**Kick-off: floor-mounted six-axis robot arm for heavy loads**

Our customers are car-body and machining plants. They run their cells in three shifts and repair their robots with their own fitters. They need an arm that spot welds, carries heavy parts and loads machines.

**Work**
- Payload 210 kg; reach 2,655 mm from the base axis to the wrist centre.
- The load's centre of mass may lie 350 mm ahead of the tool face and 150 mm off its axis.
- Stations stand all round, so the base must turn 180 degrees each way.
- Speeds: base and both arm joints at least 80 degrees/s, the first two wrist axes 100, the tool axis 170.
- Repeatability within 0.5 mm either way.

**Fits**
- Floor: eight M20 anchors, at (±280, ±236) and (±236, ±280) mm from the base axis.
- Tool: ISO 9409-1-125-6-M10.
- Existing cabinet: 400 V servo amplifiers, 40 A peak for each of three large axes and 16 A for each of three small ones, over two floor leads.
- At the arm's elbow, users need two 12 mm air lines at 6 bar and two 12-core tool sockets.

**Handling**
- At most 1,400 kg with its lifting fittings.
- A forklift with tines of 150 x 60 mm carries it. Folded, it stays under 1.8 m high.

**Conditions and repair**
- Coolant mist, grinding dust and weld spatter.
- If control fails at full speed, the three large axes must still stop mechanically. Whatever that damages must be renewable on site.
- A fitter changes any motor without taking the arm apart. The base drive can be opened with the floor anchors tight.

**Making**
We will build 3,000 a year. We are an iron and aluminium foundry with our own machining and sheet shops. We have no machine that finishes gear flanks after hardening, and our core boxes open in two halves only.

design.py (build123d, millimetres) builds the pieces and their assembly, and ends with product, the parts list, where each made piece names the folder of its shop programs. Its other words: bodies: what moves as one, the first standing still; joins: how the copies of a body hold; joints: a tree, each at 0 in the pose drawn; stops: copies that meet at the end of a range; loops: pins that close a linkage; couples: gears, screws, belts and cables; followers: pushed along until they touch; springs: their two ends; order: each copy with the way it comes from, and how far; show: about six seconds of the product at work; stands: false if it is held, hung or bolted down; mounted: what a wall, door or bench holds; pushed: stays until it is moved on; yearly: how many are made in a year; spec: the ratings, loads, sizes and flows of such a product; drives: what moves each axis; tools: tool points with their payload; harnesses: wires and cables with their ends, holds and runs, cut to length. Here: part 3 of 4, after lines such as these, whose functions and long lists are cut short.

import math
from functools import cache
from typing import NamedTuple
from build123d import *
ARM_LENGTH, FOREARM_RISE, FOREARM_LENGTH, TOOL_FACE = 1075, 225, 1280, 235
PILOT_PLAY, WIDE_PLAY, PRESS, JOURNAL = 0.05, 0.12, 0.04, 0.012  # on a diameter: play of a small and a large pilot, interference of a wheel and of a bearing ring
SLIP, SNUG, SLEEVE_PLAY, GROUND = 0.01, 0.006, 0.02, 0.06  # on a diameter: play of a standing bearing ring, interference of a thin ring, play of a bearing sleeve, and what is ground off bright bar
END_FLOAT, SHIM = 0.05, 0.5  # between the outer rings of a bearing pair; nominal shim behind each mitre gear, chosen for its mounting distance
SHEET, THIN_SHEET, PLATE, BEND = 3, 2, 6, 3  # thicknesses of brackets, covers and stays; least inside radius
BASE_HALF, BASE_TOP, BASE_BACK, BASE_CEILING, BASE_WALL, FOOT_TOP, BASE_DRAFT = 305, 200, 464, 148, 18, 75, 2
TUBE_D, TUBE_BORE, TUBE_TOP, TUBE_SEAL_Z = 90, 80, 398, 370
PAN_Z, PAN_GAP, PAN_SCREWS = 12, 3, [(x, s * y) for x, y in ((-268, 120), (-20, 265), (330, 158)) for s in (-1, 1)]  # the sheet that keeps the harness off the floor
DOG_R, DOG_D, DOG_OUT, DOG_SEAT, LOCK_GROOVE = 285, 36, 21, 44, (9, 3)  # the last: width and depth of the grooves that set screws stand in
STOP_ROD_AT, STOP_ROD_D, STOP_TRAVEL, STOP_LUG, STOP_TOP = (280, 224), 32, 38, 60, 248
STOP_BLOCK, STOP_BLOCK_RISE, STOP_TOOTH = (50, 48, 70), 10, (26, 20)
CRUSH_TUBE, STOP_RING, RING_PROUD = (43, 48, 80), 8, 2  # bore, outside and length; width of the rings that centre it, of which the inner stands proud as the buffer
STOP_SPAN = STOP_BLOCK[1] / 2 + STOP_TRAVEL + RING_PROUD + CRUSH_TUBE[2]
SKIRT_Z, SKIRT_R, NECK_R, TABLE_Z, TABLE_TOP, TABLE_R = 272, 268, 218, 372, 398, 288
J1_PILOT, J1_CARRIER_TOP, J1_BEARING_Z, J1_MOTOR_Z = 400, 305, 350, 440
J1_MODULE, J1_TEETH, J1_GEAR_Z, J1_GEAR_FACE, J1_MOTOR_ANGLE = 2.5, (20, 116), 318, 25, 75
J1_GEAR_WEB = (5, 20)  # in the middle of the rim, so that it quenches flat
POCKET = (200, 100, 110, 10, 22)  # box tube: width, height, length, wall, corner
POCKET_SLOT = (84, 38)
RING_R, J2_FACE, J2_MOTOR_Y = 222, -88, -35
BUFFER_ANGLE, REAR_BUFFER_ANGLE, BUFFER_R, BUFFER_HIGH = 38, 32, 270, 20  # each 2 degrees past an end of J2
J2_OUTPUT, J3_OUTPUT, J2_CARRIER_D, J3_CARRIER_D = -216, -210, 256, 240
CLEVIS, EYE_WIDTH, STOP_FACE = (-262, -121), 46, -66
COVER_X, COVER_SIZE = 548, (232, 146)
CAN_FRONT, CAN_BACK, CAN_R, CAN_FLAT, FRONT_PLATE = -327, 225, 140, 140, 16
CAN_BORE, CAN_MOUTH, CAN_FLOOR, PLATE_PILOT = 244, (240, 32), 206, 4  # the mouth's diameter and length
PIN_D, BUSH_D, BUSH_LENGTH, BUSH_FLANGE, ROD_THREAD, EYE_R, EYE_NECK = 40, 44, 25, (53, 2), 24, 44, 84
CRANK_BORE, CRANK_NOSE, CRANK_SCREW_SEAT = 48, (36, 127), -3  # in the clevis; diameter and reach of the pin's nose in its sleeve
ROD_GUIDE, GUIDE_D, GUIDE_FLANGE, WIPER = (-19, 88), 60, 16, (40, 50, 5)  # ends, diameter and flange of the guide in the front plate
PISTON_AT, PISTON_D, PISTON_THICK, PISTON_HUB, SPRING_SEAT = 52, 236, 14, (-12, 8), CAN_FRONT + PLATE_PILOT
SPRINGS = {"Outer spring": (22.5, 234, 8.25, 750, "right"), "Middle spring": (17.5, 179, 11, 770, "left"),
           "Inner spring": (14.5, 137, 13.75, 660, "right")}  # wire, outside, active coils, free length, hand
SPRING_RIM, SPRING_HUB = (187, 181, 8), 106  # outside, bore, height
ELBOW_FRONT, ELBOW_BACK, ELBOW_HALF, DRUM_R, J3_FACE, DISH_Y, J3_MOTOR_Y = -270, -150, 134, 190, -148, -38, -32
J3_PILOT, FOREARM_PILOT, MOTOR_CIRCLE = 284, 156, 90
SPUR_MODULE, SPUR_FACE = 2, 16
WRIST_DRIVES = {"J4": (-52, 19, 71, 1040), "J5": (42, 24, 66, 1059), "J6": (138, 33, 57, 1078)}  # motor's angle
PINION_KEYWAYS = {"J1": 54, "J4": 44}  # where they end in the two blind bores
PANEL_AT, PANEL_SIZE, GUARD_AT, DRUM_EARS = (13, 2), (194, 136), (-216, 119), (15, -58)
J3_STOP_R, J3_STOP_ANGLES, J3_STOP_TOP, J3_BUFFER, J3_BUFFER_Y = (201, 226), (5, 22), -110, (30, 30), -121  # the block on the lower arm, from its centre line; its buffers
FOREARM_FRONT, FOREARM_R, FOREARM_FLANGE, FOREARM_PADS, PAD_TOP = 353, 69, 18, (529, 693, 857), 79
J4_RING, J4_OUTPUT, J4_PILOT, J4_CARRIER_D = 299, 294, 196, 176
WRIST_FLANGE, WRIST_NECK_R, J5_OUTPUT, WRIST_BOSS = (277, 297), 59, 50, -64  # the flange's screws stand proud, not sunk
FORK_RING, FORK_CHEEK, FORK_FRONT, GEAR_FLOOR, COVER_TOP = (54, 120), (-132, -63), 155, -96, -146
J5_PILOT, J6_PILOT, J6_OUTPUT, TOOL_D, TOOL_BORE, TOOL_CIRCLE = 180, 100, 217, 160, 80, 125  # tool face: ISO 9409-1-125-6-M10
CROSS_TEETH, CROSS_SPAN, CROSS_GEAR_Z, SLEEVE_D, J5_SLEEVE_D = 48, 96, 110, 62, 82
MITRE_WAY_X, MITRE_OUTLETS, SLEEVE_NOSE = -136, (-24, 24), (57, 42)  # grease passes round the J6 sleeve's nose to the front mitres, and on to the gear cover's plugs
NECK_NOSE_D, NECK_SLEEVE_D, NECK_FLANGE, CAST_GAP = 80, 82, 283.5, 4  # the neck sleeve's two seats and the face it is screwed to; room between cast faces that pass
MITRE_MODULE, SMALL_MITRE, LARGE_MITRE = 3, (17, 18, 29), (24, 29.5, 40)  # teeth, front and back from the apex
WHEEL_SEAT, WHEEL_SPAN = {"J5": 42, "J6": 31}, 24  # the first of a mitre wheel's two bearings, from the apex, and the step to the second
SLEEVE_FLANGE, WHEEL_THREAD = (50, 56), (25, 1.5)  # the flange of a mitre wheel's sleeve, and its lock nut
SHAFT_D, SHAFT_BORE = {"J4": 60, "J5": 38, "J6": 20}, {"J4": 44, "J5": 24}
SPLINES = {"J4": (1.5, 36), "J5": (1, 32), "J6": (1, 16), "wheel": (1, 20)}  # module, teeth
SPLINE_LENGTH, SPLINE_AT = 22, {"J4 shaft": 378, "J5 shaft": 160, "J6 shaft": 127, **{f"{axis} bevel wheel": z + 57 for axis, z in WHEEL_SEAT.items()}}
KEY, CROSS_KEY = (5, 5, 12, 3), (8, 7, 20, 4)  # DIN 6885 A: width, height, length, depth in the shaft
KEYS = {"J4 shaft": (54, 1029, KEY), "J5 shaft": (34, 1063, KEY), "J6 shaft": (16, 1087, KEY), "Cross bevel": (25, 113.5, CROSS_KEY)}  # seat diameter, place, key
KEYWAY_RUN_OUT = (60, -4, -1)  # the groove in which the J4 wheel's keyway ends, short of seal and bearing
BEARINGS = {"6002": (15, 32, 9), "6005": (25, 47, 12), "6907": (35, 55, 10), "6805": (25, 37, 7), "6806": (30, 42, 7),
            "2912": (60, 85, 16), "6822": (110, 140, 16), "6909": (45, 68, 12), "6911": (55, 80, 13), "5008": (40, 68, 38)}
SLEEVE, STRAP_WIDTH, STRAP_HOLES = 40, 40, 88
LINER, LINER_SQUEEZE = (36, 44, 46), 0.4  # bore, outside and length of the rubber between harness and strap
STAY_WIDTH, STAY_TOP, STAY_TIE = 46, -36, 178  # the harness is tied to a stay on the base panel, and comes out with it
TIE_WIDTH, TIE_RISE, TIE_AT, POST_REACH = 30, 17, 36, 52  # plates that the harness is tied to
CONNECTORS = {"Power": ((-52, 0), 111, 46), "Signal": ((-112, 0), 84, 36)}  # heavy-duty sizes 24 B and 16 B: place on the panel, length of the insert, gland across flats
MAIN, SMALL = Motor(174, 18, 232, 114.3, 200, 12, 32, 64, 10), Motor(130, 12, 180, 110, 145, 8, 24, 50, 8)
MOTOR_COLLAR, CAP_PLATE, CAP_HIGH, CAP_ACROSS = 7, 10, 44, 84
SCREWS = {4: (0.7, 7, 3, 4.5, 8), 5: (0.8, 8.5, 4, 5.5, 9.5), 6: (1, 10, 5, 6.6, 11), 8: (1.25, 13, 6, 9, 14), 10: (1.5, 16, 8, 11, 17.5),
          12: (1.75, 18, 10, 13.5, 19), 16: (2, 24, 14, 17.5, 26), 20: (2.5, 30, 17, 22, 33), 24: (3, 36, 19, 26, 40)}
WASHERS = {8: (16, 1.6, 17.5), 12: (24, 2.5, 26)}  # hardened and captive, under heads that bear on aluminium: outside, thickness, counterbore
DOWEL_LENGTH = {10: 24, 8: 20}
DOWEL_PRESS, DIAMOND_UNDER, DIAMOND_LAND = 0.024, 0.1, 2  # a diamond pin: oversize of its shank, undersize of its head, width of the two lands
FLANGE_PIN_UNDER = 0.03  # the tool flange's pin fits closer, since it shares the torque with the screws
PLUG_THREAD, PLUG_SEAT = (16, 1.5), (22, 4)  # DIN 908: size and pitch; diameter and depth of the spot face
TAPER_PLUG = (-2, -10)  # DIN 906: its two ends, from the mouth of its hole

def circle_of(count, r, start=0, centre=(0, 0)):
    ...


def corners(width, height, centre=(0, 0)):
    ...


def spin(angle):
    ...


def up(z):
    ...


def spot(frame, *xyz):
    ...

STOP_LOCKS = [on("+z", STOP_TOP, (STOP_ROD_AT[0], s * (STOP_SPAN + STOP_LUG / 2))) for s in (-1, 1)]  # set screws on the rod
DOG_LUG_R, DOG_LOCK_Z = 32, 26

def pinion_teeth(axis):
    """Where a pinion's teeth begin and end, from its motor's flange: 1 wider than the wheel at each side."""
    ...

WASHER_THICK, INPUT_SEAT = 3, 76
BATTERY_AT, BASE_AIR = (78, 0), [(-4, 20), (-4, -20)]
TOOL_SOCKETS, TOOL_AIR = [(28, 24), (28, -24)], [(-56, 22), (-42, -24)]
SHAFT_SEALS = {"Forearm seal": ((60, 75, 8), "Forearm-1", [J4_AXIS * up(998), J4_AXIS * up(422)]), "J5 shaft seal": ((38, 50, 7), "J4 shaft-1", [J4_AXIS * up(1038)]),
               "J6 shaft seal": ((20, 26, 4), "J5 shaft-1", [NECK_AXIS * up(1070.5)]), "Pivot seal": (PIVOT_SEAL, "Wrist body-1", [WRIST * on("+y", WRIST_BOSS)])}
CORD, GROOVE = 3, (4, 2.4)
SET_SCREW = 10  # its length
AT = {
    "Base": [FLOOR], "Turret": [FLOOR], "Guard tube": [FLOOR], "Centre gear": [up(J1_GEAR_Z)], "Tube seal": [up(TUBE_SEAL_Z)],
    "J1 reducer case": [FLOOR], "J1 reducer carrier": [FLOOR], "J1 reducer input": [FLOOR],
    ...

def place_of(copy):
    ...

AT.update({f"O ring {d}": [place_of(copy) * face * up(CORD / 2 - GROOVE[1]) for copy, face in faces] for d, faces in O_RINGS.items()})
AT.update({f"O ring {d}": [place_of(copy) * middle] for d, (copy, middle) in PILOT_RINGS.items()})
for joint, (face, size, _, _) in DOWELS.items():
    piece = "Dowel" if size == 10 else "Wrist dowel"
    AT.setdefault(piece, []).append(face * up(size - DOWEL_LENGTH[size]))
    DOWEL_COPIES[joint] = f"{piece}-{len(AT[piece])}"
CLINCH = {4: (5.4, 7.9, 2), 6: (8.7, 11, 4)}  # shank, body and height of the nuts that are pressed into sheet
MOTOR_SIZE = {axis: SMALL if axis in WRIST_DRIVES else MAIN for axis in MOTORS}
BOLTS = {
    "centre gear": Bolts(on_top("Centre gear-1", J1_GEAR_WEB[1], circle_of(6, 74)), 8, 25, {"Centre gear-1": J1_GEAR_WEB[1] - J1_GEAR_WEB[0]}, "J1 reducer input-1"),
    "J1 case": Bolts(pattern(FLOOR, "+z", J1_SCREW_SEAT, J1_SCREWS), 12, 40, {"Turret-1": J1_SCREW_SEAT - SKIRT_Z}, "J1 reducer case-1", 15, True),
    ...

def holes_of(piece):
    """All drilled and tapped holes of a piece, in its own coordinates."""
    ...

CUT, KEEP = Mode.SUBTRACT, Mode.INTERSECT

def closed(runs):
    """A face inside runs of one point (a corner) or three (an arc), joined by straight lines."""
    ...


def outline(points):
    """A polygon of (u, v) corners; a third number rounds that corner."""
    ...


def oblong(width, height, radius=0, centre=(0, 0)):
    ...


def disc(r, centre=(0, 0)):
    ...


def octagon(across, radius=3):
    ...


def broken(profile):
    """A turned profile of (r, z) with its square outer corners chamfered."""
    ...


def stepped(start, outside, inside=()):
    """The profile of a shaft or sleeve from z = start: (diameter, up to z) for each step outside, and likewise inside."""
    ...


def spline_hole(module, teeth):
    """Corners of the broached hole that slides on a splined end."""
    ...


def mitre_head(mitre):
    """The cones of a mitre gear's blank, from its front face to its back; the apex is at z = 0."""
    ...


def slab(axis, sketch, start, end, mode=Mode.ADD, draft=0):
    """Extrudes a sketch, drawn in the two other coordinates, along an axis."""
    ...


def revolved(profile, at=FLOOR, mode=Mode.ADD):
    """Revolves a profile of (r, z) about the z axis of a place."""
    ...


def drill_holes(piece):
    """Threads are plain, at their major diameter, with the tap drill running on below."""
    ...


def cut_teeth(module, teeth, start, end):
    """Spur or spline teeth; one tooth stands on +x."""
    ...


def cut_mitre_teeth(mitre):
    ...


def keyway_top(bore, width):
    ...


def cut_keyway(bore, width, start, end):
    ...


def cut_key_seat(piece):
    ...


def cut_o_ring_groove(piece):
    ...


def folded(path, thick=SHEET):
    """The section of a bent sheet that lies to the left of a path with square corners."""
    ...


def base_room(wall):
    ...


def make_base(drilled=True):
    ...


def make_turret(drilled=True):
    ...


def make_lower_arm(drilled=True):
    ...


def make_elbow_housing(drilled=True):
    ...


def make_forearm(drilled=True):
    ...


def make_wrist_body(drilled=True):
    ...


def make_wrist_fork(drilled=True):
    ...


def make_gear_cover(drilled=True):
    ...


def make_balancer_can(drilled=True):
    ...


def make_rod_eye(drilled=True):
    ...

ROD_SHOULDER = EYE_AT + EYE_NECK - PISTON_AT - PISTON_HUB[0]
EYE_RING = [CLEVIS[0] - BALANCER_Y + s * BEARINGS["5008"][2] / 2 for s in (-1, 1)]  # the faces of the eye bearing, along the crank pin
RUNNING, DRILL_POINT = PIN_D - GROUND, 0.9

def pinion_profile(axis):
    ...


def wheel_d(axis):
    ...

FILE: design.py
def spline_end(piece, axis, neck):
    """Steps of a splined end, and of the neck behind it in which the hob runs out."""
    module, teeth = SPLINES[axis]
    return [(module * (teeth + 2), SPLINE_AT[piece] + SPLINE_LENGTH), (module * (teeth - 3), SPLINE_AT[piece] + SPLINE_LENGTH + neck)]


def drive_shaft(axis, neck, body_end, seats, inside=()):
    """Splined end, neck, a cone that leads the seal's lip onto the ground body, and the seats at the rear."""
    piece, r = f"{axis} shaft", (SHAFT_D[axis] - GROUND) / 2
    (tip, _), (_, cone) = front = spline_end(piece, axis, neck)
    profile = stepped(SPLINE_AT[piece], [*front, (2 * r, body_end), *seats], inside)
    return profile[:4] + [(tip / 2, cone), (r, cone + 5)] + profile[5:]


def bevel_wheel(axis, mitre):
    """One journal for both bearings, the lock nut's thread, a neck and the spline."""
    z, piece = WHEEL_SEAT[axis], f"{axis} bevel wheel"
    spline, (neck, _) = spline_end(piece, "wheel", 0)
    return mitre_shaft(mitre, [(33, z - SHIM), (25 + JOURNAL, z + WHEEL_SPAN + 10), (WHEEL_THREAD[0], z + WHEEL_SPAN + 21), (neck, SPLINE_AT[piece]), spline])


def bearing_pair(size, first, second, between):
    """The bore of a sleeve for two bearings that begin at first and second."""
    _, outside, width = BEARINGS[size]
    return [(outside + SLIP, first + width), (between, second - END_FLOAT), (outside + SLIP, second + width)]


def grooved(d, play, *middles):
    """Steps of a pin, up to the end of the last groove for a set screw."""
    width, depth = LOCK_GROOVE
    return [step for z in middles for step in ((d - play, z - width / 2), (d - 2 * depth, z + width / 2))]


def mitre_shaft(mitre, outside, inside=(), drilled=None):
    shank = [(r, z - DRILL_POINT * ((2 * r, z) == drilled)) for r, z in stepped(mitre[2], outside, inside)]
    return mitre_head(mitre) + shank[:-1] + [(shank[-1][0], mitre[1])]


PROFILES = {
    "Guard tube": stepped(BASE_CEILING - 6, [(124, BASE_CEILING), (TUBE_D + 2 - PILOT_PLAY, 192), (TUBE_D, TUBE_TOP - 8)])[:-2]
                  + [(TUBE_D / 2 - 2.5, TUBE_TOP), (TUBE_BORE / 2, TUBE_TOP), (TUBE_BORE / 2, BASE_CEILING - 6)],  # with the lead-in of DIN 3760
    "Stop rod": stepped(-STOP_SPAN - STOP_LUG, [*grooved(STOP_ROD_D, GROUND, *(lock.position.Y for lock in STOP_LOCKS)), (STOP_ROD_D - GROUND, STOP_SPAN + STOP_LUG)]),
    "Stop dog": stepped(-DOG_OUT, [*grooved(DOG_D, SLEEVE_PLAY, DOG_LOCK_Z), (DOG_D - SLEEVE_PLAY, DOG_SEAT)]),
    "Crush tube": stepped(0, [CRUSH_TUBE[1:]], [CRUSH_TUBE[::2]]),
    "Centre gear": stepped(0, [(J1_MODULE * (J1_TEETH[1] + 2), J1_GEAR_FACE)], [(174, J1_GEAR_WEB[0]), (120, J1_GEAR_WEB[1]), (174, J1_GEAR_FACE)]),
    **{f"{axis} pinion": pinion_profile(axis) for axis in ("J1", *WRIST_DRIVES)},
    "J4 wheel": stepped(-20, [(63, -16), (78, 0), (wheel_d("J4"), SPUR_FACE)], [(54, KEYWAY_RUN_OUT[1]), KEYWAY_RUN_OUT[::2], (54, 5.5), (55 + SLIP, SPUR_FACE)]),
    "J5 wheel": stepped(-3, [(43, 0), (wheel_d("J5"), SPUR_FACE)], [(34, SPUR_FACE)]),
    "J6 wheel": stepped(-1, [(36, 0), (wheel_d("J6"), SPUR_FACE)], [(16, SPUR_FACE)]),
    "J4 shaft": drive_shaft("J4", 14, 1007, [(55 + JOURNAL, 1020), (54 + PRESS, 1046)], [(SHAFT_BORE["J4"], 1038), (50, 1046)]),
    "J5 shaft": drive_shaft("J5", 14, 1046, [(35 + JOURNAL, 1056), (34 + PRESS, 1075)], [(SHAFT_BORE["J5"], 1070.5), (26, 1075)]),
    "J6 shaft": drive_shaft("J6", 12, 1077, [(16 + PRESS, 1097), (15 + JOURNAL, 1106)]),
    "Neck sleeve": stepped(54, [(NECK_NOSE_D - SLEEVE_PLAY, 240), (NECK_SLEEVE_D - SLEEVE_PLAY, NECK_FLANGE), (112, NECK_FLANGE + 10)], [*bearing_pair("6909", 54, 150, 62), (72, NECK_FLANGE + 10)]),
    "Cross sleeve": [(28.5, 37)] + stepped(40, [(60 - SLIP, 1 - WRIST_BOSS), (SLEEVE_D - SLEEVE_PLAY, -GEAR_FLOOR), (86, 6 - GEAR_FLOOR)], bearing_pair("6005", 42, 90, 41))[:-1] + [((47 + SLIP) / 2, 37)],
    **{f"{axis} sleeve": stepped(z, [*nose, (pilot - SLEEVE_PLAY, SLEEVE_FLANGE[0]), (flange, SLEEVE_FLANGE[1]), (57, z + WHEEL_SPAN + 12)], bearing_pair("6005", z, z + WHEEL_SPAN, 41))
       for (axis, z), nose, pilot, flange in zip(WHEEL_SEAT.items(), ([], [SLEEVE_NOSE]), (J5_SLEEVE_D, SLEEVE_D), (106 - SLEEVE_PLAY, 86))},
    "Wheel spacer": stepped(0, [(32, WHEEL_SPAN - 12)], [(26, WHEEL_SPAN - 12)]),
    "Neck spacer": stepped(66, [(52, 150)], [(46, 150)]), "Cross spacer": stepped(54, [(32, 90)], [(26, 90)]),  # carry the clamping force past the balls
    "J5 bevel pinion": mitre_shaft(LARGE_MITRE, [(52, 54 - SHIM), (45 + JOURNAL, 160), (45, 174), (41, 185)], [(42 - SNUG, 38), (38, 120), (37 - SNUG, 127.5), (35, 158), (30, 185)]),
    "J6 bevel pinion": mitre_shaft(SMALL_MITRE, [(34, 31 - SHIM), (30 + SNUG, 38), (28, 120), (25 + SNUG, 128), (24, 150)], [(19, 125), (14, 150)], drilled=(19, 125)),
    "J5 bevel wheel": bevel_wheel("J5", LARGE_MITRE), "J6 bevel wheel": bevel_wheel("J6", SMALL_MITRE),
    "Cross bevel": mitre_shaft(SMALL_MITRE, [(33, 42 - SHIM), (25 + JOURNAL, CROSS_GEAR_Z + SPUR_FACE - 1)]),
    "Cross gear": stepped(-8, [(35, -6), (42, 0), (SPUR_MODULE * (CROSS_TEETH + 2), SPUR_FACE)], [(25 - SNUG, SPUR_FACE)]),  # drawn onto its seat by the end screw
    "Tool flange": stepped(0, [(TOOL_D, TOOL_FACE - J6_OUTPUT)], [(TOOL_BORE, TOOL_FACE - J6_OUTPUT)]),
    "J5 cover": [(84, 130), (112, 130), (112, 147), (91, 147), (89, 158), (0, 158), (0, 147), (79, 147), (79.4, 143), (84, 143)],
    "Balancer plate": stepped(-FRONT_PLATE, [(2 * CAN_R, 0), (CAN_MOUTH[0] - WIDE_PLAY, PLATE_PILOT), (SPRING_RIM[0], PLATE_PILOT + SPRING_RIM[2])],
                              [(GUIDE_D, PLATE_PILOT), (SPRING_RIM[1], PLATE_PILOT + SPRING_RIM[2])]),
    "Rod guide": stepped(ROD_GUIDE[0], [(GUIDE_D - PILOT_PLAY, PLATE_PILOT), (SPRING_HUB, GUIDE_FLANGE), (58, ROD_GUIDE[1])],
                         [(WIPER[1], ROD_GUIDE[0] + WIPER[2]), (BUSH_D, ROD_GUIDE[0] + WIPER[2] + BUSH_LENGTH), (42, ROD_GUIDE[1] - BUSH_LENGTH), (BUSH_D, ROD_GUIDE[1])]),
    "Piston": stepped(PISTON_HUB[0], [(SPRING_HUB, -SPRING_RIM[2]), (SPRING_RIM[0], 0), (PISTON_D, PISTON_THICK - 4), (PISTON_D - 16, PISTON_THICK)],
                      [(ROD_THREAD + 0.5, PISTON_HUB[1]), (56, PISTON_THICK)]),
    "Balancer rod": stepped(ROD_SHOULDER - 30, [(ROD_THREAD, ROD_SHOULDER - 6), (19.5, ROD_SHOULDER), (RUNNING, 0), (ROD_THREAD, 45)]),
    "Trunnion pin": stepped(-64, [(RUNNING, 0), (88, 12)]),
    "Crank pin": stepped(-CRANK_NOSE[1], [(CRANK_NOSE[0] - SLEEVE_PLAY, EYE_RING[0] + 1), (PIN_D + JOURNAL, EYE_RING[1]), (CRANK_BORE - SLEEVE_PLAY, 0), (78, 12)]),
    "Crank sleeve": stepped(CLEVIS[0] - CLEVIS[1], [(CRANK_BORE - SLEEVE_PLAY, EYE_RING[0])], [(0, -CRANK_NOSE[1] - 1), (CRANK_NOSE[0], EYE_RING[0])]),
}


def make_turned(piece):
    """Tubes, sleeves, pins, round plates and covers: one revolve and its holes."""
    with BuildPart() as part:
        revolved(broken(PROFILES[piece]))
        if holes_of(piece):
            drill_holes(piece)
    return part.part


def make_piston(drilled=True):
    with BuildPart() as piston:
        revolved(broken(PROFILES["Piston"]))
        slab("z", disc(SPRING_RIM[1] / 2) - disc(SPRING_HUB / 2), -SPRING_RIM[2], 0, CUT)  # seat of the two inner springs
        if drilled:
            drill_holes("Piston")
    return piston.part

def make_centre_gear():
    with BuildPart() as gear:
        revolved(broken(PROFILES["Centre gear"]))
        cut_teeth(J1_MODULE, J1_TEETH[1], 0, J1_GEAR_FACE)
        drill_holes("Centre gear")
    return gear.part


def make_pinion(axis):
    motor, (near, far) = MOTOR_SIZE[axis], pinion_teeth(axis)
    with BuildPart() as pinion:
        revolved(broken(PROFILES[f"{axis} pinion"]))
        if axis == "J1":
            cut_teeth(J1_MODULE, J1_TEETH[0], near, far)
        else:
            cut_teeth(SPUR_MODULE, WRIST_DRIVES[axis][1], near, far)
        cut_keyway(motor.shaft, motor.key, MOTOR_COLLAR, PINION_KEYWAYS.get(axis, far))
    return pinion.part


def make_wheel(piece, teeth, shaft):
    with BuildPart() as wheel:
        revolved(broken(PROFILES[piece]))
        cut_teeth(SPUR_MODULE, teeth, 0, SPUR_FACE)
        cut_keyway(KEYS[shaft][0], KEYS[shaft][2][0], PROFILES[piece][0][1], KEYWAY_RUN_OUT[1] if piece == "J4 wheel" else SPUR_FACE)
        if holes_of(piece):
            drill_holes(piece)
    return wheel.part


def make_drive_shaft(axis):
    piece = f"{axis} shaft"
    with BuildPart() as shaft:
        revolved(broken(PROFILES[piece]))
        cut_teeth(*SPLINES[axis], SPLINE_AT[piece], SPLINE_AT[piece] + SPLINE_LENGTH)
        cut_key_seat(piece)
    return shaft.part


def make_bevel_pinion(axis, mitre):
    """Hollow, with a splined socket for its drive shaft."""
    profile = PROFILES[f"{axis} bevel pinion"]
    with BuildPart() as pinion:
        revolved(broken(profile))
        cut_mitre_teeth(mitre)
        slab("z", outline(spline_hole(*SPLINES[axis])), SPLINE_AT[f"{axis} shaft"] - 3, max(z for _, z in profile), CUT)
    return pinion.part


def make_bevel_wheel(axis, mitre):
    piece = f"{axis} bevel wheel"
    with BuildPart() as wheel:
        revolved(broken(PROFILES[piece]))
        cut_mitre_teeth(mitre)
        cut_teeth(*SPLINES["wheel"], SPLINE_AT[piece], SPLINE_AT[piece] + SPLINE_LENGTH)
    return wheel.part


def make_cross_bevel():
    with BuildPart() as bevel:
        revolved(broken(PROFILES["Cross bevel"]))
        cut_mitre_teeth(SMALL_MITRE)
        cut_key_seat("Cross bevel")
        drill_holes("Cross bevel")
    return bevel.part


# ---- Bar, tube and sheet
def make_stop_block():
    width, length, height = STOP_BLOCK
    with BuildPart() as block:
        slab("y", oblong(width, height, 0, (0, STOP_BLOCK_RISE)), -length / 2, length / 2)
        for s in (-1, 1):  # leaves the tooth that the dog meets
            slab("y", oblong(width, 2 * STOP_TOOTH[1], 0, (0, STOP_BLOCK_RISE + height / 2)), s * STOP_TOOTH[0] / 2, s * length / 2, CUT)
        drill_holes("Stop block")
    return block.part


def make_fork_pocket():
    width, height, length, wall, corner = POCKET
    with BuildPart() as pocket:
        slab("x", oblong(width, height, corner) - oblong(width - 2 * wall, height - 2 * wall, corner - wall), -length / 2, length / 2)
        slab("y", oblong(*POCKET_SLOT, POCKET_SLOT[1] / 2), width / 2 - wall, width / 2, CUT)
        drill_holes("Fork pocket")
    return pocket.part


def hat(inside, high):
    foot = STRAP_HOLES / 2 + 9
    return [(-foot, 0), (-inside / 2, 0), (-inside / 2, high), (inside / 2, high), (inside / 2, 0), (foot, 0)]


FOLDS = {  # the axis of the bends, and the path of the sheet across it
    "Strap": ("y", hat(LINER[1], LINER[1])),
    "Panel stay": ("x", [(STAY_TOP, -STAY_TIE - 20), (STAY_TOP, 0), (STAY_TOP - 32, 0)]),
    "Elbow guard": ("y", hat(SLEEVE, SLEEVE)),
    "Motor guard": ("z", [(-7, 0), (48, 0), (48, -70)]),
    "Turret bracket": ("z", [(90, 0), (-25, 0), (-25, 18)]),
    "Tie plate": ("y", [(-10, 0), (17, 0), (17, TIE_RISE), (56, TIE_RISE)]),
    "Tie post": ("y", [(-12, 0), (POST_REACH, 0), (POST_REACH, 36)]),
    "Rear bracket": ("x", [(0, -54), (0, PLATE), (-38, PLATE)]),
    "Elbow bracket": ("x", [(-128, 0), (-SHEET, 0), (-SHEET, -50)]),
    "Motor cover": ("z", [(-80, 0), (-48, 0), (-48, 286), (146, 286), (146, 246), (258, 246), (258, 0), (290, 0)]),
}


def make_strip(piece, width):
    axis, path = FOLDS[piece]
    with BuildPart() as strap:
        slab(axis, folded(path), -width / 2, width / 2)
        drill_holes(piece)
    return strap.part


def make_elbow_guard():
    axis, path = FOLDS["Elbow guard"]
    with BuildPart() as guard:
        slab(axis, folded(path), -21, 18)
        slab("z", outline([(-14, -21), (60, -21), (60, -9), (16, -9)]), 0, SLEEVE + SHEET, CUT)  # clears the drum, and the lower arm with its buffer pressed in
        drill_holes("Elbow guard")
    return guard.part


def make_motor_guard():
    """Shields the cables between the elbow's window and the J3 motor."""
    axis, path = FOLDS["Motor guard"]
    with BuildPart() as guard:
        slab(axis, folded(path, THIN_SHEET), -50, 58)
        slab("y", outline([(-8, -51), (20, -51), (-8, -23)]), 0, THIN_SHEET, CUT)
        drill_holes("Motor guard")
    return guard.part


def make_turret_bracket():
    axis, path = FOLDS["Turret bracket"]
    with BuildPart() as bracket:
        slab(axis, folded(path), -53, 53)
        slab("y", oblong(20, 52, 0, (-31, 0)), -10, 30, CUT)  # gap in the lip, for the harness
        drill_holes("Turret bracket")
    return bracket.part


def make_rear_bracket():
    axis, path = FOLDS["Rear bracket"]
    with BuildPart() as bracket:
        slab(axis, folded(path, PLATE), -2, 26)
        slab("z", outline([(20, -38), (112, -38, 6), (112, -14, 6), (20, -14)]), 0, PLATE)  # tongue for the user's cables
        slab("z", disc(3.5, (98, -26)), 0, PLATE, CUT)
        drill_holes("Rear bracket")
    return bracket.part


def make_elbow_bracket():
    axis, path = FOLDS["Elbow bracket"]
    with BuildPart() as bracket:
        slab(axis, folded(path), -54, 54)
        drill_holes("Elbow bracket")
    return bracket.part


def make_motor_cover():
    axis, path = FOLDS["Motor cover"]
    with BuildPart() as cover:
        slab(axis, folded(path, THIN_SHEET), 0, 265)
        drill_holes("Motor cover")
    return cover.part


def make_motor_cover_lid():
    edge = [(x + math.copysign(THIN_SHEET, x), y + THIN_SHEET, BEND + THIN_SHEET) for x, y in FOLDS["Motor cover"][1][1:-1]]
    with BuildPart() as lid:
        slab("z", outline(edge), 0, THIN_SHEET)
    return lid.part


def make_cable_stay():
    with BuildPart() as stay:
        slab("z", oblong(90, TIE_WIDTH, 4, (35, 0)), 0, PLATE)
        drill_holes("Cable stay")
    return stay.part


def make_cable_cover():
    with BuildPart() as cover:
        slab("z", oblong(*COVER_SIZE, 6), 0, SHEET)
        drill_holes("Cable cover")
    return cover.part


def make_balancer_cover():
    with BuildPart() as cover:
        slab("z", disc(75), 0, SHEET)
        drill_holes("Balancer cover")
    return cover.part


def make_base_pan():
    with BuildPart() as pan:
        with BuildSketch() as plan:
            add(base_room(BASE_WALL + PAN_GAP))
            fillet(plan.vertices(), 10)
        extrude(amount=THIN_SHEET)
        drill_holes("Base pan")
    return pan.part


def make_base_panel():
    with BuildPart() as panel:
        slab("z", oblong(364, 192, 10), 0, SHEET)
        for window in [oblong(36, length + 2, 3, at) for at, length, _ in CONNECTORS.values()] + [oblong(82, 82, 8, BATTERY_AT)] + [disc(8.25, p) for p in BASE_AIR]:
            slab("z", window, 0, SHEET, CUT)
        drill_holes("Base panel")
    return panel.part


def make_tool_panel():
    with BuildPart() as panel:
        slab("z", oblong(*PANEL_SIZE, 5), 0, SHEET)
        for window in [oblong(52, 28, 3, p) for p in TOOL_SOCKETS] + [disc(8.25, p) for p in TOOL_AIR]:
            slab("z", window, 0, SHEET, CUT)
        drill_holes("Tool panel")
    return panel.part


def make_spring(piece):
    wire, outside, *_ = SPRINGS[piece]
    with BuildPart() as spring:
        slab("z", disc(outside / 2) - disc(outside / 2 - wire), 0, PISTON_AT - SPRING_SEAT)
    return spring.part


# ---- Bought units
def make_motor(m, piece):
    """Stator housing with the brake at its rear, and the socket for power and brake."""
    half = m.across / 2
    with BuildPart() as motor:
        slab("z", oblong(m.across, m.across, 10), -m.flange, 0)
        slab("z", octagon(m.across - 3), -m.length, -m.flange)
        slab("z", octagon(m.across), -m.length, 55 - m.length)
        revolved(broken(stepped(0, [(m.pilot - PILOT_PLAY, 5)])))
        if m is MAIN:
            slab("x", oblong(50, 50, 5, (0, 30 - m.length)), half - 2, half + 8)
            slab("x", disc(20, (0, 30 - m.length)), half + 8, half + 20)
        else:
            slab("x", oblong(32, 40, 4, (0, 24 - m.length)), half - 2, half + 27)
            slab("z", disc(11, (half + 15, 0)), -m.length - CAP_PLATE, 4 - m.length)
        revolved(stepped(-m.length, [(m.shaft + 8.2, 14 - m.length), (0.7 * m.across + 2, 26 - m.length), (m.shaft + 8.2, 59 - m.length), (0.55 * m.across + 2, -29), (m.shaft + 8.2, 5)]), mode=CUT)
        cut_o_ring_groove(piece)
        drill_holes(piece)
    return motor.part


def make_rotor(m, piece):
    """Brake disc, magnet drum and keyed shaft."""
    with BuildPart() as rotor:
        revolved(broken(stepped(1 - m.length, [(m.shaft + 8, 14.2 - m.length), (0.7 * m.across, 25.8 - m.length), (m.shaft + 8, 60 - m.length), (0.55 * m.across, -30),
                                               (m.shaft + 8, MOTOR_COLLAR), (m.shaft - 0.02, m.shaft_end)])))
        slab("x", oblong(m.key - 0.02, 0.6 * m.shaft_end, 2, (0, m.shaft_end / 2 + 2)), 0, keyway_top(m.shaft, m.key) - 0.3)
        drill_holes(piece)
    return rotor.part


def make_encoder(m):
    with BuildPart() as encoder:
        slab("z", octagon(m.across - 4, 8), -m.length, -m.length - CAP_PLATE, draft=20)
        slab("z", octagon(CAP_ACROSS, 12), -m.length - CAP_PLATE, -m.length - CAP_HIGH, draft=4)
        fillet(encoder.edges().group_by(Axis.Z)[0], 4)
        slab("z", oblong(20, 48, 2, (-4, 0)), -m.length - CAP_HIGH, -m.length - CAP_HIGH - 1)  # pad for the label
        for p in circle_of(4, CAP_ACROSS / 2 + 1, 22.5):  # the cap's lugs
            slab("z", disc(6, p), -m.length - CAP_PLATE, -m.length - CAP_PLATE - 6)
        if m is MAIN:
            slab("x", disc(8, (0, -m.length - 28)), CAP_ACROSS / 2 - 4, CAP_ACROSS / 2 + 8)
        else:
            slab("z", disc(8, (22, 0)), -m.length - CAP_HIGH - 6, -m.length - 30)
        for p in circle_of(4, m.across / 2 - 12, 45):
            slab("z", disc(4.5, p), -m.length - CAP_PLATE, -m.length - 5, CUT)
            slab("z", disc(3.5, p) - Pos(*p) * hexagon(3), -m.length - 9, -m.length - 5)  # screw head
    return encoder.part


# Cycloidal reducers: the case carries the pin ring and the main bearings
REDUCERS = {
    "J1 reducer case": stepped(210, [(490, SKIRT_Z), (J1_PILOT - WIDE_PLAY, 300)], [(340.2, 229.9), (364.2, 280.1), (340.2, 300)]),
    "J1 reducer carrier": stepped(BASE_TOP - 6, [(200 - WIDE_PLAY, BASE_TOP), (340, 230), (364, 280), (340, J1_CARRIER_TOP)], [(TUBE_D + 2 * GROOVE[1], 197), (TUBE_D + 0.3, 204), (96, 248), (112, 287), (132, 289), (140 + SLIP, J1_CARRIER_TOP)]),
    "J1 reducer input": stepped(250, [(110 + JOURNAL, J1_CARRIER_TOP), (118, 307), (172, J1_GEAR_Z + J1_GEAR_WEB[0]), (120 - PILOT_PLAY, 343), (118, J1_BEARING_Z), (110 + JOURNAL, 366)], [(96, 366)]),
    "J2 reducer case": stepped(83, [(280 - WIDE_PLAY, -J2_FACE), (436, 112), (352, 117), (284, 198)], [(240.2, 109.9), (264.2, 180.1), (256.2, 198)]),
    "J2 reducer carrier": stepped(90, [(240, 110), (264, 180), (J2_CARRIER_D - WIDE_PLAY, -J2_OUTPUT)], [(56, -J2_OUTPUT)]),
    "J3 reducer case": stepped(70, [(J3_PILOT - WIDE_PLAY, -J3_FACE), (2 * DRUM_R, 172)], [(240.2, 89.9), (260.2, 155.1), (240.2, 172)]),
    "J3 reducer carrier": stepped(74, [(240, 90), (260, 155), (240, 174), (316, 201), (J3_CARRIER_D - WIDE_PLAY, -J3_OUTPUT)], [(56, -J3_OUTPUT)]),
    **{f"{axis} reducer input": stepped(MOTOR_COLLAR, [(54, 84), (34, 150)], [(MAIN.shaft, 66), (9, INPUT_SEAT), (15, 150)]) for axis in ("J2", "J3")},
    "J4 reducer case": stepped(J4_RING, [(236, 309), (232, 343), (236, FOREARM_FRONT), (J4_PILOT - WIDE_PLAY, 364)], [(176.2, 311.9), (186.2, 345.1), (176.2, 364)]),
    "J4 reducer carrier": stepped(J4_OUTPUT, [(J4_CARRIER_D - WIDE_PLAY, 312), (186, 345), (176, 364)], [(56.2, 329.9), (66.2, 345.1), (56.2, 364)]),
    "J4 reducer input": stepped(312, [(56, 330), (66, 345), (56, 368), (74, 400)], [(42, 400)]),
    "J5 reducer case": stepped(J5_OUTPUT + 2, [(J5_PILOT - WIDE_PLAY, FORK_RING[1]), (228, 130), (168 - PILOT_PLAY, 142)], [(160.2, 69.9), (168.2, 110.1), (160.2, 135), (32.2, 142)]),
    "J5 reducer carrier": stepped(J5_OUTPUT, [(160, 70), (168, 110), (160, 134)], [(106, 63), (62, 90), (32.2, 109.9), (40.2, 125.1), (32.2, 134)]),
    "J5 reducer input": stepped(98, [(32, 110), (40, 125), (32, 142)]),
    "J6 reducer case": stepped(147, [(J6_PILOT - PILOT_PLAY, FORK_FRONT), (194, 200)], [(88, 159), (60, 165), (42, 167.9), (170.2, 192.1), (160.2, 200)]),
    "J6 reducer carrier": stepped(168, [(170, 192), (160, 202), (174, J6_OUTPUT), (TOOL_BORE - PILOT_PLAY, J6_OUTPUT + 8)], [(42, 174), (32.2, 197.9), (40.2, 211.1), (0, J6_OUTPUT + 8)]),
    "J6 reducer input": stepped(87, [(32, 102), (40, 115)]),
}
REDUCER_SPLINES = {"J4 reducer input": ("J4", 376, 400), "J5 reducer input": ("wheel", 98, 123), "J6 reducer input": ("wheel", 87, 112)}


def make_reducer_part(piece):
    with BuildPart() as part:
        revolved(broken(REDUCERS[piece]))
        if piece == "J6 reducer case":
            slab("z", octagon(216, 10) - disc(90), FORK_FRONT, FORK_FRONT + 15)
        if piece == "J5 reducer case":  # windows over the carrier's screws
            for head in BOLTS["J5 carrier"].heads:
                slab("z", disc(9, spot(place_of("J5 reducer case-1").inverse() * head, 0, 0, 0)[:2]), 134, 142, CUT)
        if piece in ("J2 reducer input", "J3 reducer input"):
            cut_keyway(MAIN.shaft, MAIN.key, MOTOR_COLLAR, MAIN.shaft_end)
        if piece in REDUCER_SPLINES:
            axis, start, end = REDUCER_SPLINES[piece]
            slab("z", outline(spline_hole(*SPLINES[axis])), start, end, CUT)
        cut_o_ring_groove(piece)
        if holes_of(piece):
            drill_holes(piece)
    return part.part


def make_ring(bore, outside, width):
    """Bushes, washers, shims, buffer rings and seals."""
    with BuildPart() as ring:
        revolved(broken(stepped(0, [(outside, width)], [(bore, width)])))
    return ring.part


def make_seal(bore, outside, width):
    """Its lip lies on the ground shaft."""
    return make_ring(bore - GROUND, outside, width)


def make_trunnion_bush():
    with BuildPart() as bush:
        revolved(broken(stepped(-BUSH_FLANGE[1], [(BUSH_FLANGE[0], 0), (BUSH_D + PRESS, CAN_FLAT - CAN_BORE / 2)], [(PIN_D, CAN_FLAT - CAN_BORE / 2)])))
    return bush.part


def make_bearing_ring(size, ring):
    bore, outside, width = BEARINGS[size]
    pitch, ball = (bore + outside) / 2, (outside - bore) / 5
    row = lambda play: corners(ball + play, ball + play, (pitch / 2, width / 2))
    with BuildPart() as part:
        large, small = (pitch - 0.4, bore) if ring == "inner" else (outside, pitch + 0.4)
        revolved(broken(stepped(0, [(large, width)], [(small, width)])))
        if ring == "inner":
            revolved(row(0))
        else:
            revolved(row(0.06), mode=CUT)
    return part.part


def make_o_ring(d):
    with BuildPart() as ring:
        Torus(d / 2, CORD / 2)
    return ring.part


def hexagon(across):
    return outline(circle_of(6, across / math.sqrt(3)))


def make_screw(size, length):
    _, head, socket, _, _ = SCREWS[size]
    with BuildPart() as screw:
        revolved([(0, -length), (size / 2 - 0.6, -length), (size / 2, 0.6 - length), (size / 2, 0), (head / 2, 0), (head / 2, 0.9 * size), (head / 2 - 0.1 * size, size), (0, size)])
        slab("z", hexagon(socket), 0.45 * size, size, CUT)
    return screw.part


def make_washer_screw(size, length):
    outside, thick, _ = WASHERS[size]
    plain = make_screw(size, length)
    with BuildPart() as screw:
        add(up(thick) * plain)
        slab("z", disc(outside / 2), 0, thick)
    return screw.part


def make_key(size):
    width, height, length, _ = size
    with BuildPart() as key:
        slab("x", oblong(width, length, width / 2), 0, height)
    return key.part


def make_dowel(size, under=DIAMOND_UNDER):
    r, half = (size - under) / 2, DIAMOND_LAND / 2
    edge = math.sqrt(r ** 2 - half ** 2)
    diamond = closed([run for s in (1, -1) for run in ([(s * (r - 1), 0)], [(s * half, s * edge), (0, s * r), (-s * half, s * edge)])])
    with BuildPart() as dowel:
        slab("z", disc((size + DOWEL_PRESS) / 2), 0, DOWEL_LENGTH[size])
        chamfer(dowel.edges().filter_by(GeomType.CIRCLE), 1)
        slab("z", disc(size) - diamond, DOWEL_LENGTH[size] - size, DOWEL_LENGTH[size], CUT)
    return dowel.part


def make_nut(size, across, high):
    with BuildPart() as nut:
        slab("z", hexagon(across) - disc(size / 2), 0, high)
    return nut.part


def make_clinch_nut(size):
    shank, body, high = CLINCH[size]
    with BuildPart() as nut:
        revolved(stepped(-0.9, [(shank, 0), (body, high)], [(size, high)]))
    return nut.part


def make_set_screw():
    with BuildPart() as screw:
        revolved(broken(stepped(-SET_SCREW, [(8, 0)])))
        slab("z", hexagon(4), -4, 0, CUT)
    return screw.part


def make_lock_nut(size, face, outside, high):
    with BuildPart() as nut:
        revolved([(size / 2, 0), (face / 2, 0), (outside / 2, 3), (outside / 2, high), (size / 2, high)])
        with PolarLocations(outside / 2, 4):
            Box(5, 6, 20, mode=CUT)
    return nut.part


def make_eyebolt():
    with BuildPart() as eyebolt:
        revolved([(0, -27), (8, -27), (8, 0), (17.5, 0), (17.5, 5), (10, 12), (0, 12)])
        with Locations(Pos(0, 0, 33) * Rot(90, 0, 0)):
            Torus(24.5, 7)
    return eyebolt.part


def make_buffer(d, high, stud, length):
    with BuildPart() as buffer:
        revolved([(0, -length), (stud / 2, -length), (stud / 2, 0), (d / 2, 0), (d / 2, high, 4), (0, high)])
    return buffer.part


def make_grease_nipple():
    with BuildPart() as nipple:
        revolved([(0, -6), (4, -6), (4, 4), (2.2, 7), (3.3, 9), (2, 11), (0, 11)])
        slab("z", hexagon(11), 0, 4)
    return nipple.part


def make_grease_plug():
    """Its collar and sealing ring seat on the floor of the spot face."""
    with BuildPart() as plug:
        revolved(broken(stepped(-PLUG_SEAT[1] - 11, [(PLUG_THREAD[0], -PLUG_SEAT[1]), (PLUG_SEAT[0] - 1, 0)])))
        slab("z", hexagon(8), -5, 0, CUT)
    return plug.part


def make_drain_plug():
    """It seals on its taper thread."""
    with BuildPart() as plug:
        revolved(broken(stepped(TAPER_PLUG[1], [(PLUG_THREAD[0], TAPER_PLUG[0])])))
        slab("z", hexagon(8), TAPER_PLUG[0] - 5, 0, CUT)
    return plug.part


def make_earth_stud():
    """The ring terminal lies between its collar and its nut."""
    with BuildPart() as stud:
        slab("z", disc(3), -10, 14)
        for start, end in ((0, 4), (5.2, 11)):
            slab("z", hexagon(10), start, end)
    return stud.part


def make_grommet():
    with BuildPart() as grommet:
        revolved([(37, -4, 3), (45, -4), (45, 0), (TUBE_BORE / 2 + 0.3, 0), (TUBE_BORE / 2 + 0.3, 14), (37, 14, 2)])
    return grommet.part


def make_base_socket(kind):
    _, length, _ = CONNECTORS[kind]
    with BuildPart() as socket:
        slab("z", oblong(44, length + 32, 4), SHEET, SHEET + 4)
        slab("z", oblong(34, length, 3), -12, 30)
        slab("z", oblong(14, length + 32, 4), SHEET, 16)  # lugs for the hood's screws
        drill_holes(f"{kind} socket")
    return socket.part


def make_cable_hood(kind):
    _, length, gland = CONNECTORS[kind]
    with BuildPart() as hood:
        slab("z", oblong(max(43, gland + 2), length + 10, 6), 16, 92)
        slab("z", oblong(14, length + 32, 4), 16, 26)
        slab("z", oblong(34, length, 3), 16, 30, CUT)
        slab("z", spin(30) * hexagon(gland), 92, 104)
        slab("z", disc(gland / 2 - 2), 104, 120)
        drill_holes(f"{kind} hood")
    return hood.part


def make_battery_box():
    with BuildPart() as box:
        slab("z", oblong(104, 104, 6), SHEET, SHEET + 4)
        slab("z", oblong(80, 80, 8), -62, 20)
        drill_holes("Battery box")
    return box.part


def make_tool_socket():
    with BuildPart() as socket:
        slab("z", oblong(84, 38, 6), SHEET, SHEET + 4)
        slab("z", oblong(50, 26, 3), -8, SHEET)
        slab("z", oblong(58, 34, 8), SHEET + 4, 24)
        revolved(broken(stepped(24, [(30, 36)], [(20, 36)])))
        drill_holes("Tool socket")
    return socket.part


def make_air_coupling():
    with BuildPart() as coupling:
        slab("z", hexagon(24), SHEET, SHEET + 8)
        slab("z", disc(8), -14, 24)
        slab("z", disc(3), -14, 24, CUT)
    return coupling.part


def placed(piece, shape):
    return [place * shape for place in AT[piece]]


if __name__ == "__main__":
    assembly = Compound(children=[
        AT["Base"][0] * make_base(),  # Base-1
        AT["Turret"][0] * make_turret(),  # Turret-1
        AT["Guard tube"][0] * make_turned("Guard tube"),  # Guard tube-1
        AT["Centre gear"][0] * make_centre_gear(),  # Centre gear-1
        AT["Tube seal"][0] * make_ring(TUBE_D, 110, 12),  # Tube seal-1
        AT["J1 reducer case"][0] * make_reducer_part("J1 reducer case"),  # J1 reducer case-1
        AT["J1 reducer carrier"][0] * make_reducer_part("J1 reducer carrier"),  # J1 reducer carrier-1
        AT["J1 reducer input"][0] * make_reducer_part("J1 reducer input"),  # J1 reducer input-1
        AT["Eyebolt"][0] * make_eyebolt(),  # Eyebolt-1
        AT["Base panel"][0] * make_base_panel(),  # Base panel-1
        AT["Power socket"][0] * make_base_socket("Power"),  # Power socket-1
        AT["Signal socket"][0] * make_base_socket("Signal"),  # Signal socket-1
        AT["Power hood"][0] * make_cable_hood("Power"),  # Power hood-1
        AT["Signal hood"][0] * make_cable_hood("Signal"),  # Signal hood-1
        AT["Stop rod"][0] * make_turned("Stop rod"),  # Stop rod-1
        AT["Stop block"][0] * make_stop_block(),  # Stop block-1
        AT["Stop dog"][0] * make_turned("Stop dog"),  # Stop dog-1
        *placed("Crush tube", make_turned("Crush tube")),  # Crush tube
        *placed("Stop ring", make_ring(STOP_ROD_D - 0.5, CRUSH_TUBE[0] + 0.5, STOP_RING)),  # Stop ring
        AT["Panel stay"][0] * make_strip("Panel stay", STAY_WIDTH),  # Panel stay-1
        AT["Base pan"][0] * make_base_pan(),  # Base pan-1
        AT["Battery box"][0] * make_battery_box(),  # Battery box-1
        *placed("Fork pocket", make_fork_pocket()),  # Fork pocket
        AT["Motor cover"][0] * make_motor_cover(),  # Motor cover-1
        AT["Motor cover lid"][0] * make_motor_cover_lid(),  # Motor cover lid-1
        AT["Turret bracket"][0] * make_turret_bracket(),  # Turret bracket-1
        AT["Rear bracket"][0] * make_rear_bracket(),  # Rear bracket-1
        *placed("Buffer", make_buffer(56, BUFFER_HIGH, 10, 16)),  # Buffer
        *placed("Elbow buffer", make_buffer(*J3_BUFFER, 8, 11)),  # Elbow buffer
        AT["J2 reducer case"][0] * make_reducer_part("J2 reducer case"),  # J2 reducer case-1
        AT["J2 reducer carrier"][0] * make_reducer_part("J2 reducer carrier"),  # J2 reducer carrier-1
        AT["J2 reducer input"][0] * make_reducer_part("J2 reducer input"),  # J2 reducer input-1
        AT["Lower arm"][0] * make_lower_arm(),  # Lower arm-1
        AT["Cable cover"][0] * make_cable_cover(),  # Cable cover-1
        *placed("Strap", make_strip("Strap", STRAP_WIDTH)),  # Strap
        *placed("Strap liner", make_ring(LINER[0], LINER[1] + LINER_SQUEEZE, LINER[2])),  # Strap liner
        AT["Balancer can"][0] * make_balancer_can(),  # Balancer can-1
        AT["Balancer plate"][0] * make_turned("Balancer plate"),  # Balancer plate-1
        AT["Balancer cover"][0] * make_balancer_cover(),  # Balancer cover-1
        AT["Piston"][0] * make_piston(),  # Piston-1
        AT["Balancer rod"][0] * make_turned("Balancer rod"),  # Balancer rod-1
        AT["Rod eye"][0] * make_rod_eye(),  # Rod eye-1
        AT["Piston nut"][0] * make_nut(ROD_THREAD, 36, 21.5),  # Piston nut-1
        AT["Outer spring"][0] * make_spring("Outer spring"),  # Outer spring-1
        AT["Middle spring"][0] * make_spring("Middle spring"),  # Middle spring-1
        AT["Inner spring"][0] * make_spring("Inner spring"),  # Inner spring-1
        *placed("Bush", make_ring(PIN_D, BUSH_D + PRESS, BUSH_LENGTH)),  # Bush
        *placed("Trunnion bush", make_trunnion_bush()),  # Trunnion bush
        AT["Rod guide"][0] * make_turned("Rod guide"),  # Rod guide-1
        AT["Wiper"][0] * make_seal(*WIPER),  # Wiper-1
        *placed("Set screw", make_set_screw()),  # Set screw
        *placed("Trunnion pin", make_turned("Trunnion pin")),  # Trunnion pin
        AT["Crank pin"][0] * make_turned("Crank pin"),  # Crank pin-1
        AT["Crank sleeve"][0] * make_turned("Crank sleeve"),  # Crank sleeve-1
        AT["J3 reducer case"][0] * make_reducer_part("J3 reducer case"),  # J3 reducer case-1
        AT["J3 reducer carrier"][0] * make_reducer_part("J3 reducer carrier"),  # J3 reducer carrier-1
        AT["J3 reducer input"][0] * make_reducer_part("J3 reducer input"),  # J3 reducer input-1
        AT["Elbow housing"][0] * make_elbow_housing(),  # Elbow housing-1
        AT["Elbow bracket"][0] * make_elbow_bracket(),  # Elbow bracket-1
        AT["Elbow guard"][0] * make_elbow_guard(),  # Elbow guard-1
        AT["Motor guard"][0] * make_motor_guard(),  # Motor guard-1
        AT["Tool panel"][0] * make_tool_panel(),  # Tool panel-1
        *placed("Tool socket", make_tool_socket()),  # Tool socket
        *placed("Air coupling", make_air_coupling()),  # Air coupling
        *placed("Bulkhead nut", make_nut(16, 22, 5)),  # Bulkhead nut
        *placed("Tie plate", make_strip("Tie plate", TIE_WIDTH)),  # Tie plate
        AT["Tie post"][0] * make_strip("Tie post", TIE_WIDTH),  # Tie post-1
        AT["Cable stay"][0] * make_cable_stay(),  # Cable stay-1
        *placed("Earth stud", make_earth_stud()),  # Earth stud
        *placed("Grommet", make_grommet()),  # Grommet
        *placed("Main motor", make_motor(MAIN, "Main motor")),  # Main motor
        *placed("Main encoder", make_encoder(MAIN)),  # Main encoder
        *placed("Main rotor", make_rotor(MAIN, "Main rotor")),  # Main rotor
        *placed("Wrist motor", make_motor(SMALL, "Wrist motor")),  # Wrist motor
        *placed("Wrist encoder", make_encoder(SMALL)),  # Wrist encoder
        *placed("Wrist rotor", make_rotor(SMALL, "Wrist rotor")),  # Wrist rotor
        AT["J1 pinion"][0] * make_pinion("J1"),  # J1 pinion-1
        AT["J4 pinion"][0] * make_pinion("J4"),  # J4 pinion-1
        AT["J5 pinion"][0] * make_pinion("J5"),  # J5 pinion-1
        AT["J6 pinion"][0] * make_pinion("J6"),  # J6 pinion-1
        AT["J4 shaft"][0] * make_drive_shaft("J4"),  # J4 shaft-1
        AT["J5 shaft"][0] * make_drive_shaft("J5"),  # J5 shaft-1
        AT["J6 shaft"][0] * make_drive_shaft("J6"),  # J6 shaft-1
        AT["J4 wheel"][0] * make_wheel("J4 wheel", WRIST_DRIVES["J4"][2], "J4 shaft"),  # J4 wheel-1
        AT["J5 wheel"][0] * make_wheel("J5 wheel", WRIST_DRIVES["J5"][2], "J5 shaft"),  # J5 wheel-1
        AT["J6 wheel"][0] * make_wheel("J6 wheel", WRIST_DRIVES["J6"][2], "J6 shaft"),  # J6 wheel-1
        *placed("Key", make_key(KEY)),  # Key
        *placed("Cross key", make_key(CROSS_KEY)),  # Cross key
        *placed("Forearm seal", make_seal(*SHAFT_SEALS["Forearm seal"][0])),  # Forearm seal
        AT["J5 shaft seal"][0] * make_seal(*SHAFT_SEALS["J5 shaft seal"][0]),  # J5 shaft seal-1
        AT["J6 shaft seal"][0] * make_seal(*SHAFT_SEALS["J6 shaft seal"][0]),  # J6 shaft seal-1
        AT["Pivot seal"][0] * make_seal(*SHAFT_SEALS["Pivot seal"][0]),  # Pivot seal-1
        *placed("End washer", make_ring(9, 30, WASHER_THICK)),  # End washer
        AT["Forearm"][0] * make_forearm(),  # Forearm-1
        AT["J4 reducer case"][0] * make_reducer_part("J4 reducer case"),  # J4 reducer case-1
        AT["J4 reducer carrier"][0] * make_reducer_part("J4 reducer carrier"),  # J4 reducer carrier-1
        AT["J4 reducer input"][0] * make_reducer_part("J4 reducer input"),  # J4 reducer input-1
        AT["Wrist body"][0] * make_wrist_body(),  # Wrist body-1
        AT["Neck sleeve"][0] * make_turned("Neck sleeve"),  # Neck sleeve-1
        AT["J5 bevel pinion"][0] * make_bevel_pinion("J5", LARGE_MITRE),  # J5 bevel pinion-1
        AT["J6 bevel pinion"][0] * make_bevel_pinion("J6", SMALL_MITRE),  # J6 bevel pinion-1
        AT["Lock nut"][0] * make_lock_nut(45, 52, 65, 10),  # Lock nut-1
        *placed("Wheel nut", make_lock_nut(25, 32, 38, 7)),  # Wheel nut
        *placed("Wheel spacer", make_turned("Wheel spacer")),  # Wheel spacer
        AT["J5 sleeve"][0] * make_turned("J5 sleeve"),  # J5 sleeve-1
        AT["J6 sleeve"][0] * make_turned("J6 sleeve"),  # J6 sleeve-1
        *placed("Shim 25", make_ring(25.1, 35, SHIM)),  # Shim 25
        AT["Shim 30"][0] * make_ring(30.1, 35, SHIM),  # Shim 30-1
        AT["Shim 45"][0] * make_ring(45.1, 55, SHIM),  # Shim 45-1
        AT["J5 bevel wheel"][0] * make_bevel_wheel("J5", LARGE_MITRE),  # J5 bevel wheel-1
        AT["J5 reducer case"][0] * make_reducer_part("J5 reducer case"),  # J5 reducer case-1
        AT["J5 reducer carrier"][0] * make_reducer_part("J5 reducer carrier"),  # J5 reducer carrier-1
        AT["J5 reducer input"][0] * make_reducer_part("J5 reducer input"),  # J5 reducer input-1
        AT["Wrist fork"][0] * make_wrist_fork(),  # Wrist fork-1
        AT["J5 cover"][0] * make_turned("J5 cover"),  # J5 cover-1
        AT["Gear cover"][0] * make_gear_cover(),  # Gear cover-1
        AT["Thrust washer"][0] * make_ring(20.2, 36, 1.5),  # Thrust washer-1
        AT["Neck spacer"][0] * make_turned("Neck spacer"),  # Neck spacer-1
        *placed("Cross spacer", make_turned("Cross spacer")),  # Cross spacer
        *placed("Cross sleeve", make_turned("Cross sleeve")),  # Cross sleeve
        *placed("Cross bevel", make_cross_bevel()),  # Cross bevel
        *placed("Cross gear", make_wheel("Cross gear", CROSS_TEETH, "Cross bevel")),  # Cross gear
        AT["J6 bevel wheel"][0] * make_bevel_wheel("J6", SMALL_MITRE),  # J6 bevel wheel-1
        AT["J6 reducer case"][0] * make_reducer_part("J6 reducer case"),  # J6 reducer case-1
        AT["J6 reducer carrier"][0] * make_reducer_part("J6 reducer carrier"),  # J6 reducer carrier-1
        AT["J6 reducer input"][0] * make_reducer_part("J6 reducer input"),  # J6 reducer input-1
        AT["Tool flange"][0] * make_turned("Tool flange"),  # Tool flange-1
        AT["Flange dowel"][0] * make_dowel(10, FLANGE_PIN_UNDER),  # Flange dowel-1
        *placed("Dowel", make_dowel(10)),  # Dowel
        *placed("Wrist dowel", make_dowel(8)),  # Wrist dowel
        *placed("Grease nipple", make_grease_nipple()),  # Grease nipple
        *placed("Grease plug", make_grease_plug()),  # Grease plug
        *placed("Drain plug", make_drain_plug()),  # Drain plug
        *placed("Bearing 6822 inner", make_bearing_ring("6822", "inner")),  # Bearing 6822 inner
        *placed("Bearing 6822 outer", make_bearing_ring("6822", "outer")),  # Bearing 6822 outer
        AT["Bearing 6911 inner"][0] * make_bearing_ring("6911", "inner"),  # Bearing 6911 inner-1
        AT["Bearing 6911 outer"][0] * make_bearing_ring("6911", "outer"),  # Bearing 6911 outer-1
        AT["Bearing 6907 inner"][0] * make_bearing_ring("6907", "inner"),  # Bearing 6907 inner-1
        AT["Bearing 6907 outer"][0] * make_bearing_ring("6907", "outer"),  # Bearing 6907 outer-1
        AT["Bearing 6002 inner"][0] * make_bearing_ring("6002", "inner"),  # Bearing 6002 inner-1
        AT["Bearing 6002 outer"][0] * make_bearing_ring("6002", "outer"),  # Bearing 6002 outer-1
        *placed("Bearing 6909 inner", make_bearing_ring("6909", "inner")),  # Bearing 6909 inner
        *placed("Bearing 6909 outer", make_bearing_ring("6909", "outer")),  # Bearing 6909 outer
        AT["Bearing 6806 inner"][0] * make_bearing_ring("6806", "inner"),  # Bearing 6806 inner-1
        AT["Bearing 6806 outer"][0] * make_bearing_ring("6806", "outer"),  # Bearing 6806 outer-1
        AT["Bearing 6805 inner"][0] * make_bearing_ring("6805", "inner"),  # Bearing 6805 inner-1
        AT["Bearing 6805 outer"][0] * make_bearing_ring("6805", "outer"),  # Bearing 6805 outer-1
        *placed("Bearing 6005 inner", make_bearing_ring("6005", "inner")),  # Bearing 6005 inner
        *placed("Bearing 6005 outer", make_bearing_ring("6005", "outer")),  # Bearing 6005 outer
        AT["Bearing 2912 inner"][0] * make_bearing_ring("2912", "inner"),  # Bearing 2912 inner-1

        AT["Bearing 2912 outer"][0] * make_bearing_ring("2912", "outer"),  # Bearing 2912 outer-1
        AT["Bearing 5008 inner"][0] * make_bearing_ring("5008", "inner"),  # Bearing 5008 inner-1
        AT["Bearing 5008 outer"][0] * make_bearing_ring("5008", "outer"),  # Bearing 5008 outer-1
        *placed("O ring 128", make_o_ring(128)),  # O ring 128
        *placed("O ring 118", make_o_ring(118)),  # O ring 118
        AT["O ring 146"][0] * make_o_ring(146),  # O ring 146-1
        AT["O ring 180"][0] * make_o_ring(180),  # O ring 180-1
        AT["O ring 202"][0] * make_o_ring(202),  # O ring 202-1
        AT["O ring 168"][0] * make_o_ring(168),  # O ring 168-1
        AT["O ring 196"][0] * make_o_ring(196),  # O ring 196-1
        *placed("O ring 304", make_o_ring(304)),  # O ring 304
        AT["O ring 420"][0] * make_o_ring(420),  # O ring 420-1
        AT["O ring 210"][0] * make_o_ring(210),  # O ring 210-1
        AT["O ring 322"][0] * make_o_ring(322),  # O ring 322-1
        AT["O ring 93"][0] * make_o_ring(93),  # O ring 93-1
        AT["O ring 159"][0] * make_o_ring(159),  # O ring 159-1
        *placed("Screw M8x25", make_screw(8, 25)),  # Screw M8x25
        *placed("Screw M16x120", make_screw(16, 120)),  # Screw M16x120
        AT["Washer screw M12x140"][0] * make_washer_screw(12, 140),  # Washer screw M12x140-1
        *placed("Screw M6x16", make_screw(6, 16)),  # Screw M6x16
        *placed("Painted screw M12x30", make_screw(12, 30)),  # Painted screw M12x30
        *placed("Painted screw M12x40", make_screw(12, 40)),  # Painted screw M12x40
        *placed("Screw M12x40", make_screw(12, 40)),  # Screw M12x40
        AT["Screw M8x75"][0] * make_screw(8, 75),  # Screw M8x75-1
        AT["Screw M8x45"][0] * make_screw(8, 45),  # Screw M8x45-1
        *placed("Screw M6x12", make_screw(6, 12)),  # Screw M6x12
        *placed("Screw M8x60", make_screw(8, 60)),  # Screw M8x60
        *placed("Washer screw M12x45", make_washer_screw(12, 45)),  # Washer screw M12x45
        *placed("Painted washer screw M8x35", make_washer_screw(8, 35)),  # Painted washer screw M8x35
        *placed("Painted washer screw M8x40", make_washer_screw(8, 40)),  # Painted washer screw M8x40
        *placed("Screw M10x80", make_screw(10, 80)),  # Screw M10x80
        *placed("Painted screw M10x35", make_screw(10, 35)),  # Painted screw M10x35
        *placed("Painted screw M8x30", make_screw(8, 30)),  # Painted screw M8x30
        *placed("Painted screw M8x12", make_screw(8, 12)),  # Painted screw M8x12
        *placed("Painted screw M6x16", make_screw(6, 16)),  # Painted screw M6x16
        *placed("Painted screw M6x12", make_screw(6, 12)),  # Painted screw M6x12
        *placed("Painted screw M5x16", make_screw(5, 16)),  # Painted screw M5x16
        *placed("Screw M5x16", make_screw(5, 16)),  # Screw M5x16
        AT["Screw M8x16"][0] * make_screw(8, 16),  # Screw M8x16-1
        *placed("Screw M8x35", make_screw(8, 35)),  # Screw M8x35
        *placed("Screw M10x20", make_screw(10, 20)),  # Screw M10x20
        *placed("Screw M12x25", make_screw(12, 25)),  # Screw M12x25
        *placed("Screw M8x12", make_screw(8, 12)),  # Screw M8x12
        *placed("Clinch nut M6", make_clinch_nut(6)),  # Clinch nut M6
        *placed("Screw M5x10", make_screw(5, 10)),  # Screw M5x10
        *placed("Screw M4x10", make_screw(4, 10)),  # Screw M4x10
        *placed("Clinch nut M4", make_clinch_nut(4)),  # Clinch nut M4
    ])

# ---- Pieces
YELLOW, GREY, BLACK, DARK, STEEL = "#e3d218 paint", "#3c3e44 paint", "#232428 paint", "blackened steel", "steel"
GEAR_STEEL, SHAFT_STEEL = "case-hardening steel 16MnCr5", "alloy steel 42CrMo4"
MADE = [
    ("cast iron", GREY, ["Base"]),
    ("ductile iron", YELLOW, ["Turret", "Lower arm", "Balancer can", "Balancer plate"]),
    ("ductile iron", BLACK, ["Rod eye", "Piston"]),
    ("aluminium A356", YELLOW, ["Elbow housing", "Forearm", "Wrist body", "Wrist fork", "Gear cover", "J5 cover"]),  # T6
    (GEAR_STEEL, STEEL, ["Centre gear", "J1 pinion", "J4 pinion", "J5 pinion", "J6 pinion", "J4 wheel", "J5 wheel", "J6 wheel", "Cross gear",
                         "J5 bevel pinion", "J6 bevel pinion", "J5 bevel wheel", "J6 bevel wheel", "Cross bevel"]),
    (SHAFT_STEEL, STEEL, ["J4 shaft", "J5 shaft", "J6 shaft"]),
    (SHAFT_STEEL, DARK, ["Trunnion pin", "Crank pin", "Crank sleeve", "Stop rod", "Stop dog"]),
    (SHAFT_STEEL, "chrome", ["Balancer rod"]),
    ("steel C45", DARK, ["Guard tube", "Neck sleeve", "Cross sleeve", "J5 sleeve", "J6 sleeve", "Neck spacer", "Cross spacer", "Wheel spacer", "Tool flange", "Rod guide", "Stop block"]),
    ("spring steel", DARK, list(SPRINGS)),
    ("mild steel S235", BLACK, ["Fork pocket", "Crush tube"]),
    ("mild steel S235", YELLOW, ["Rear bracket", "Cable stay"]),
    ("steel DC01", YELLOW, ["Motor cover", "Motor cover lid", "Turret bracket", "Cable cover", "Strap", "Balancer cover", "Elbow bracket", "Elbow guard", "Motor guard", "Tool panel"]),
    ("steel DC01", "zinc steel", ["Tie plate", "Tie post", "Panel stay", "Base pan"]),
    ("steel DC01", GREY, ["Base panel"]),
]
# axis: reducer's ratio, rated and peak torque at the joint, speed, and the masses of case, carrier and input gear
GEARING = {"J1": (35.6, 3900, 9800, 95, (46000, 62000, 3000)), "J2": (236, 4900, 12250, 90, (25000, 41000, 1100)), "J3": (221, 4900, 12250, 95, (19000, 37000, 1100)),
           "J4": (45, 1333, 3300, 120, (7500, 10500, 1000)), "J5": (65, 1333, 3300, 120, (3500, 11000, 300)), "J6": (61, 706, 1900, 190, (6000, 7000, 200))}
RED = "#b8232c plastic"
BEARING_KINDS = {"5008": "sealed double-row cylindrical roller bearing with grease holes NNF", "2912": "full-complement cylindrical roller bearing NCF",
                 "6805": "C3 ball bearing", "6806": "C3 ball bearing"}
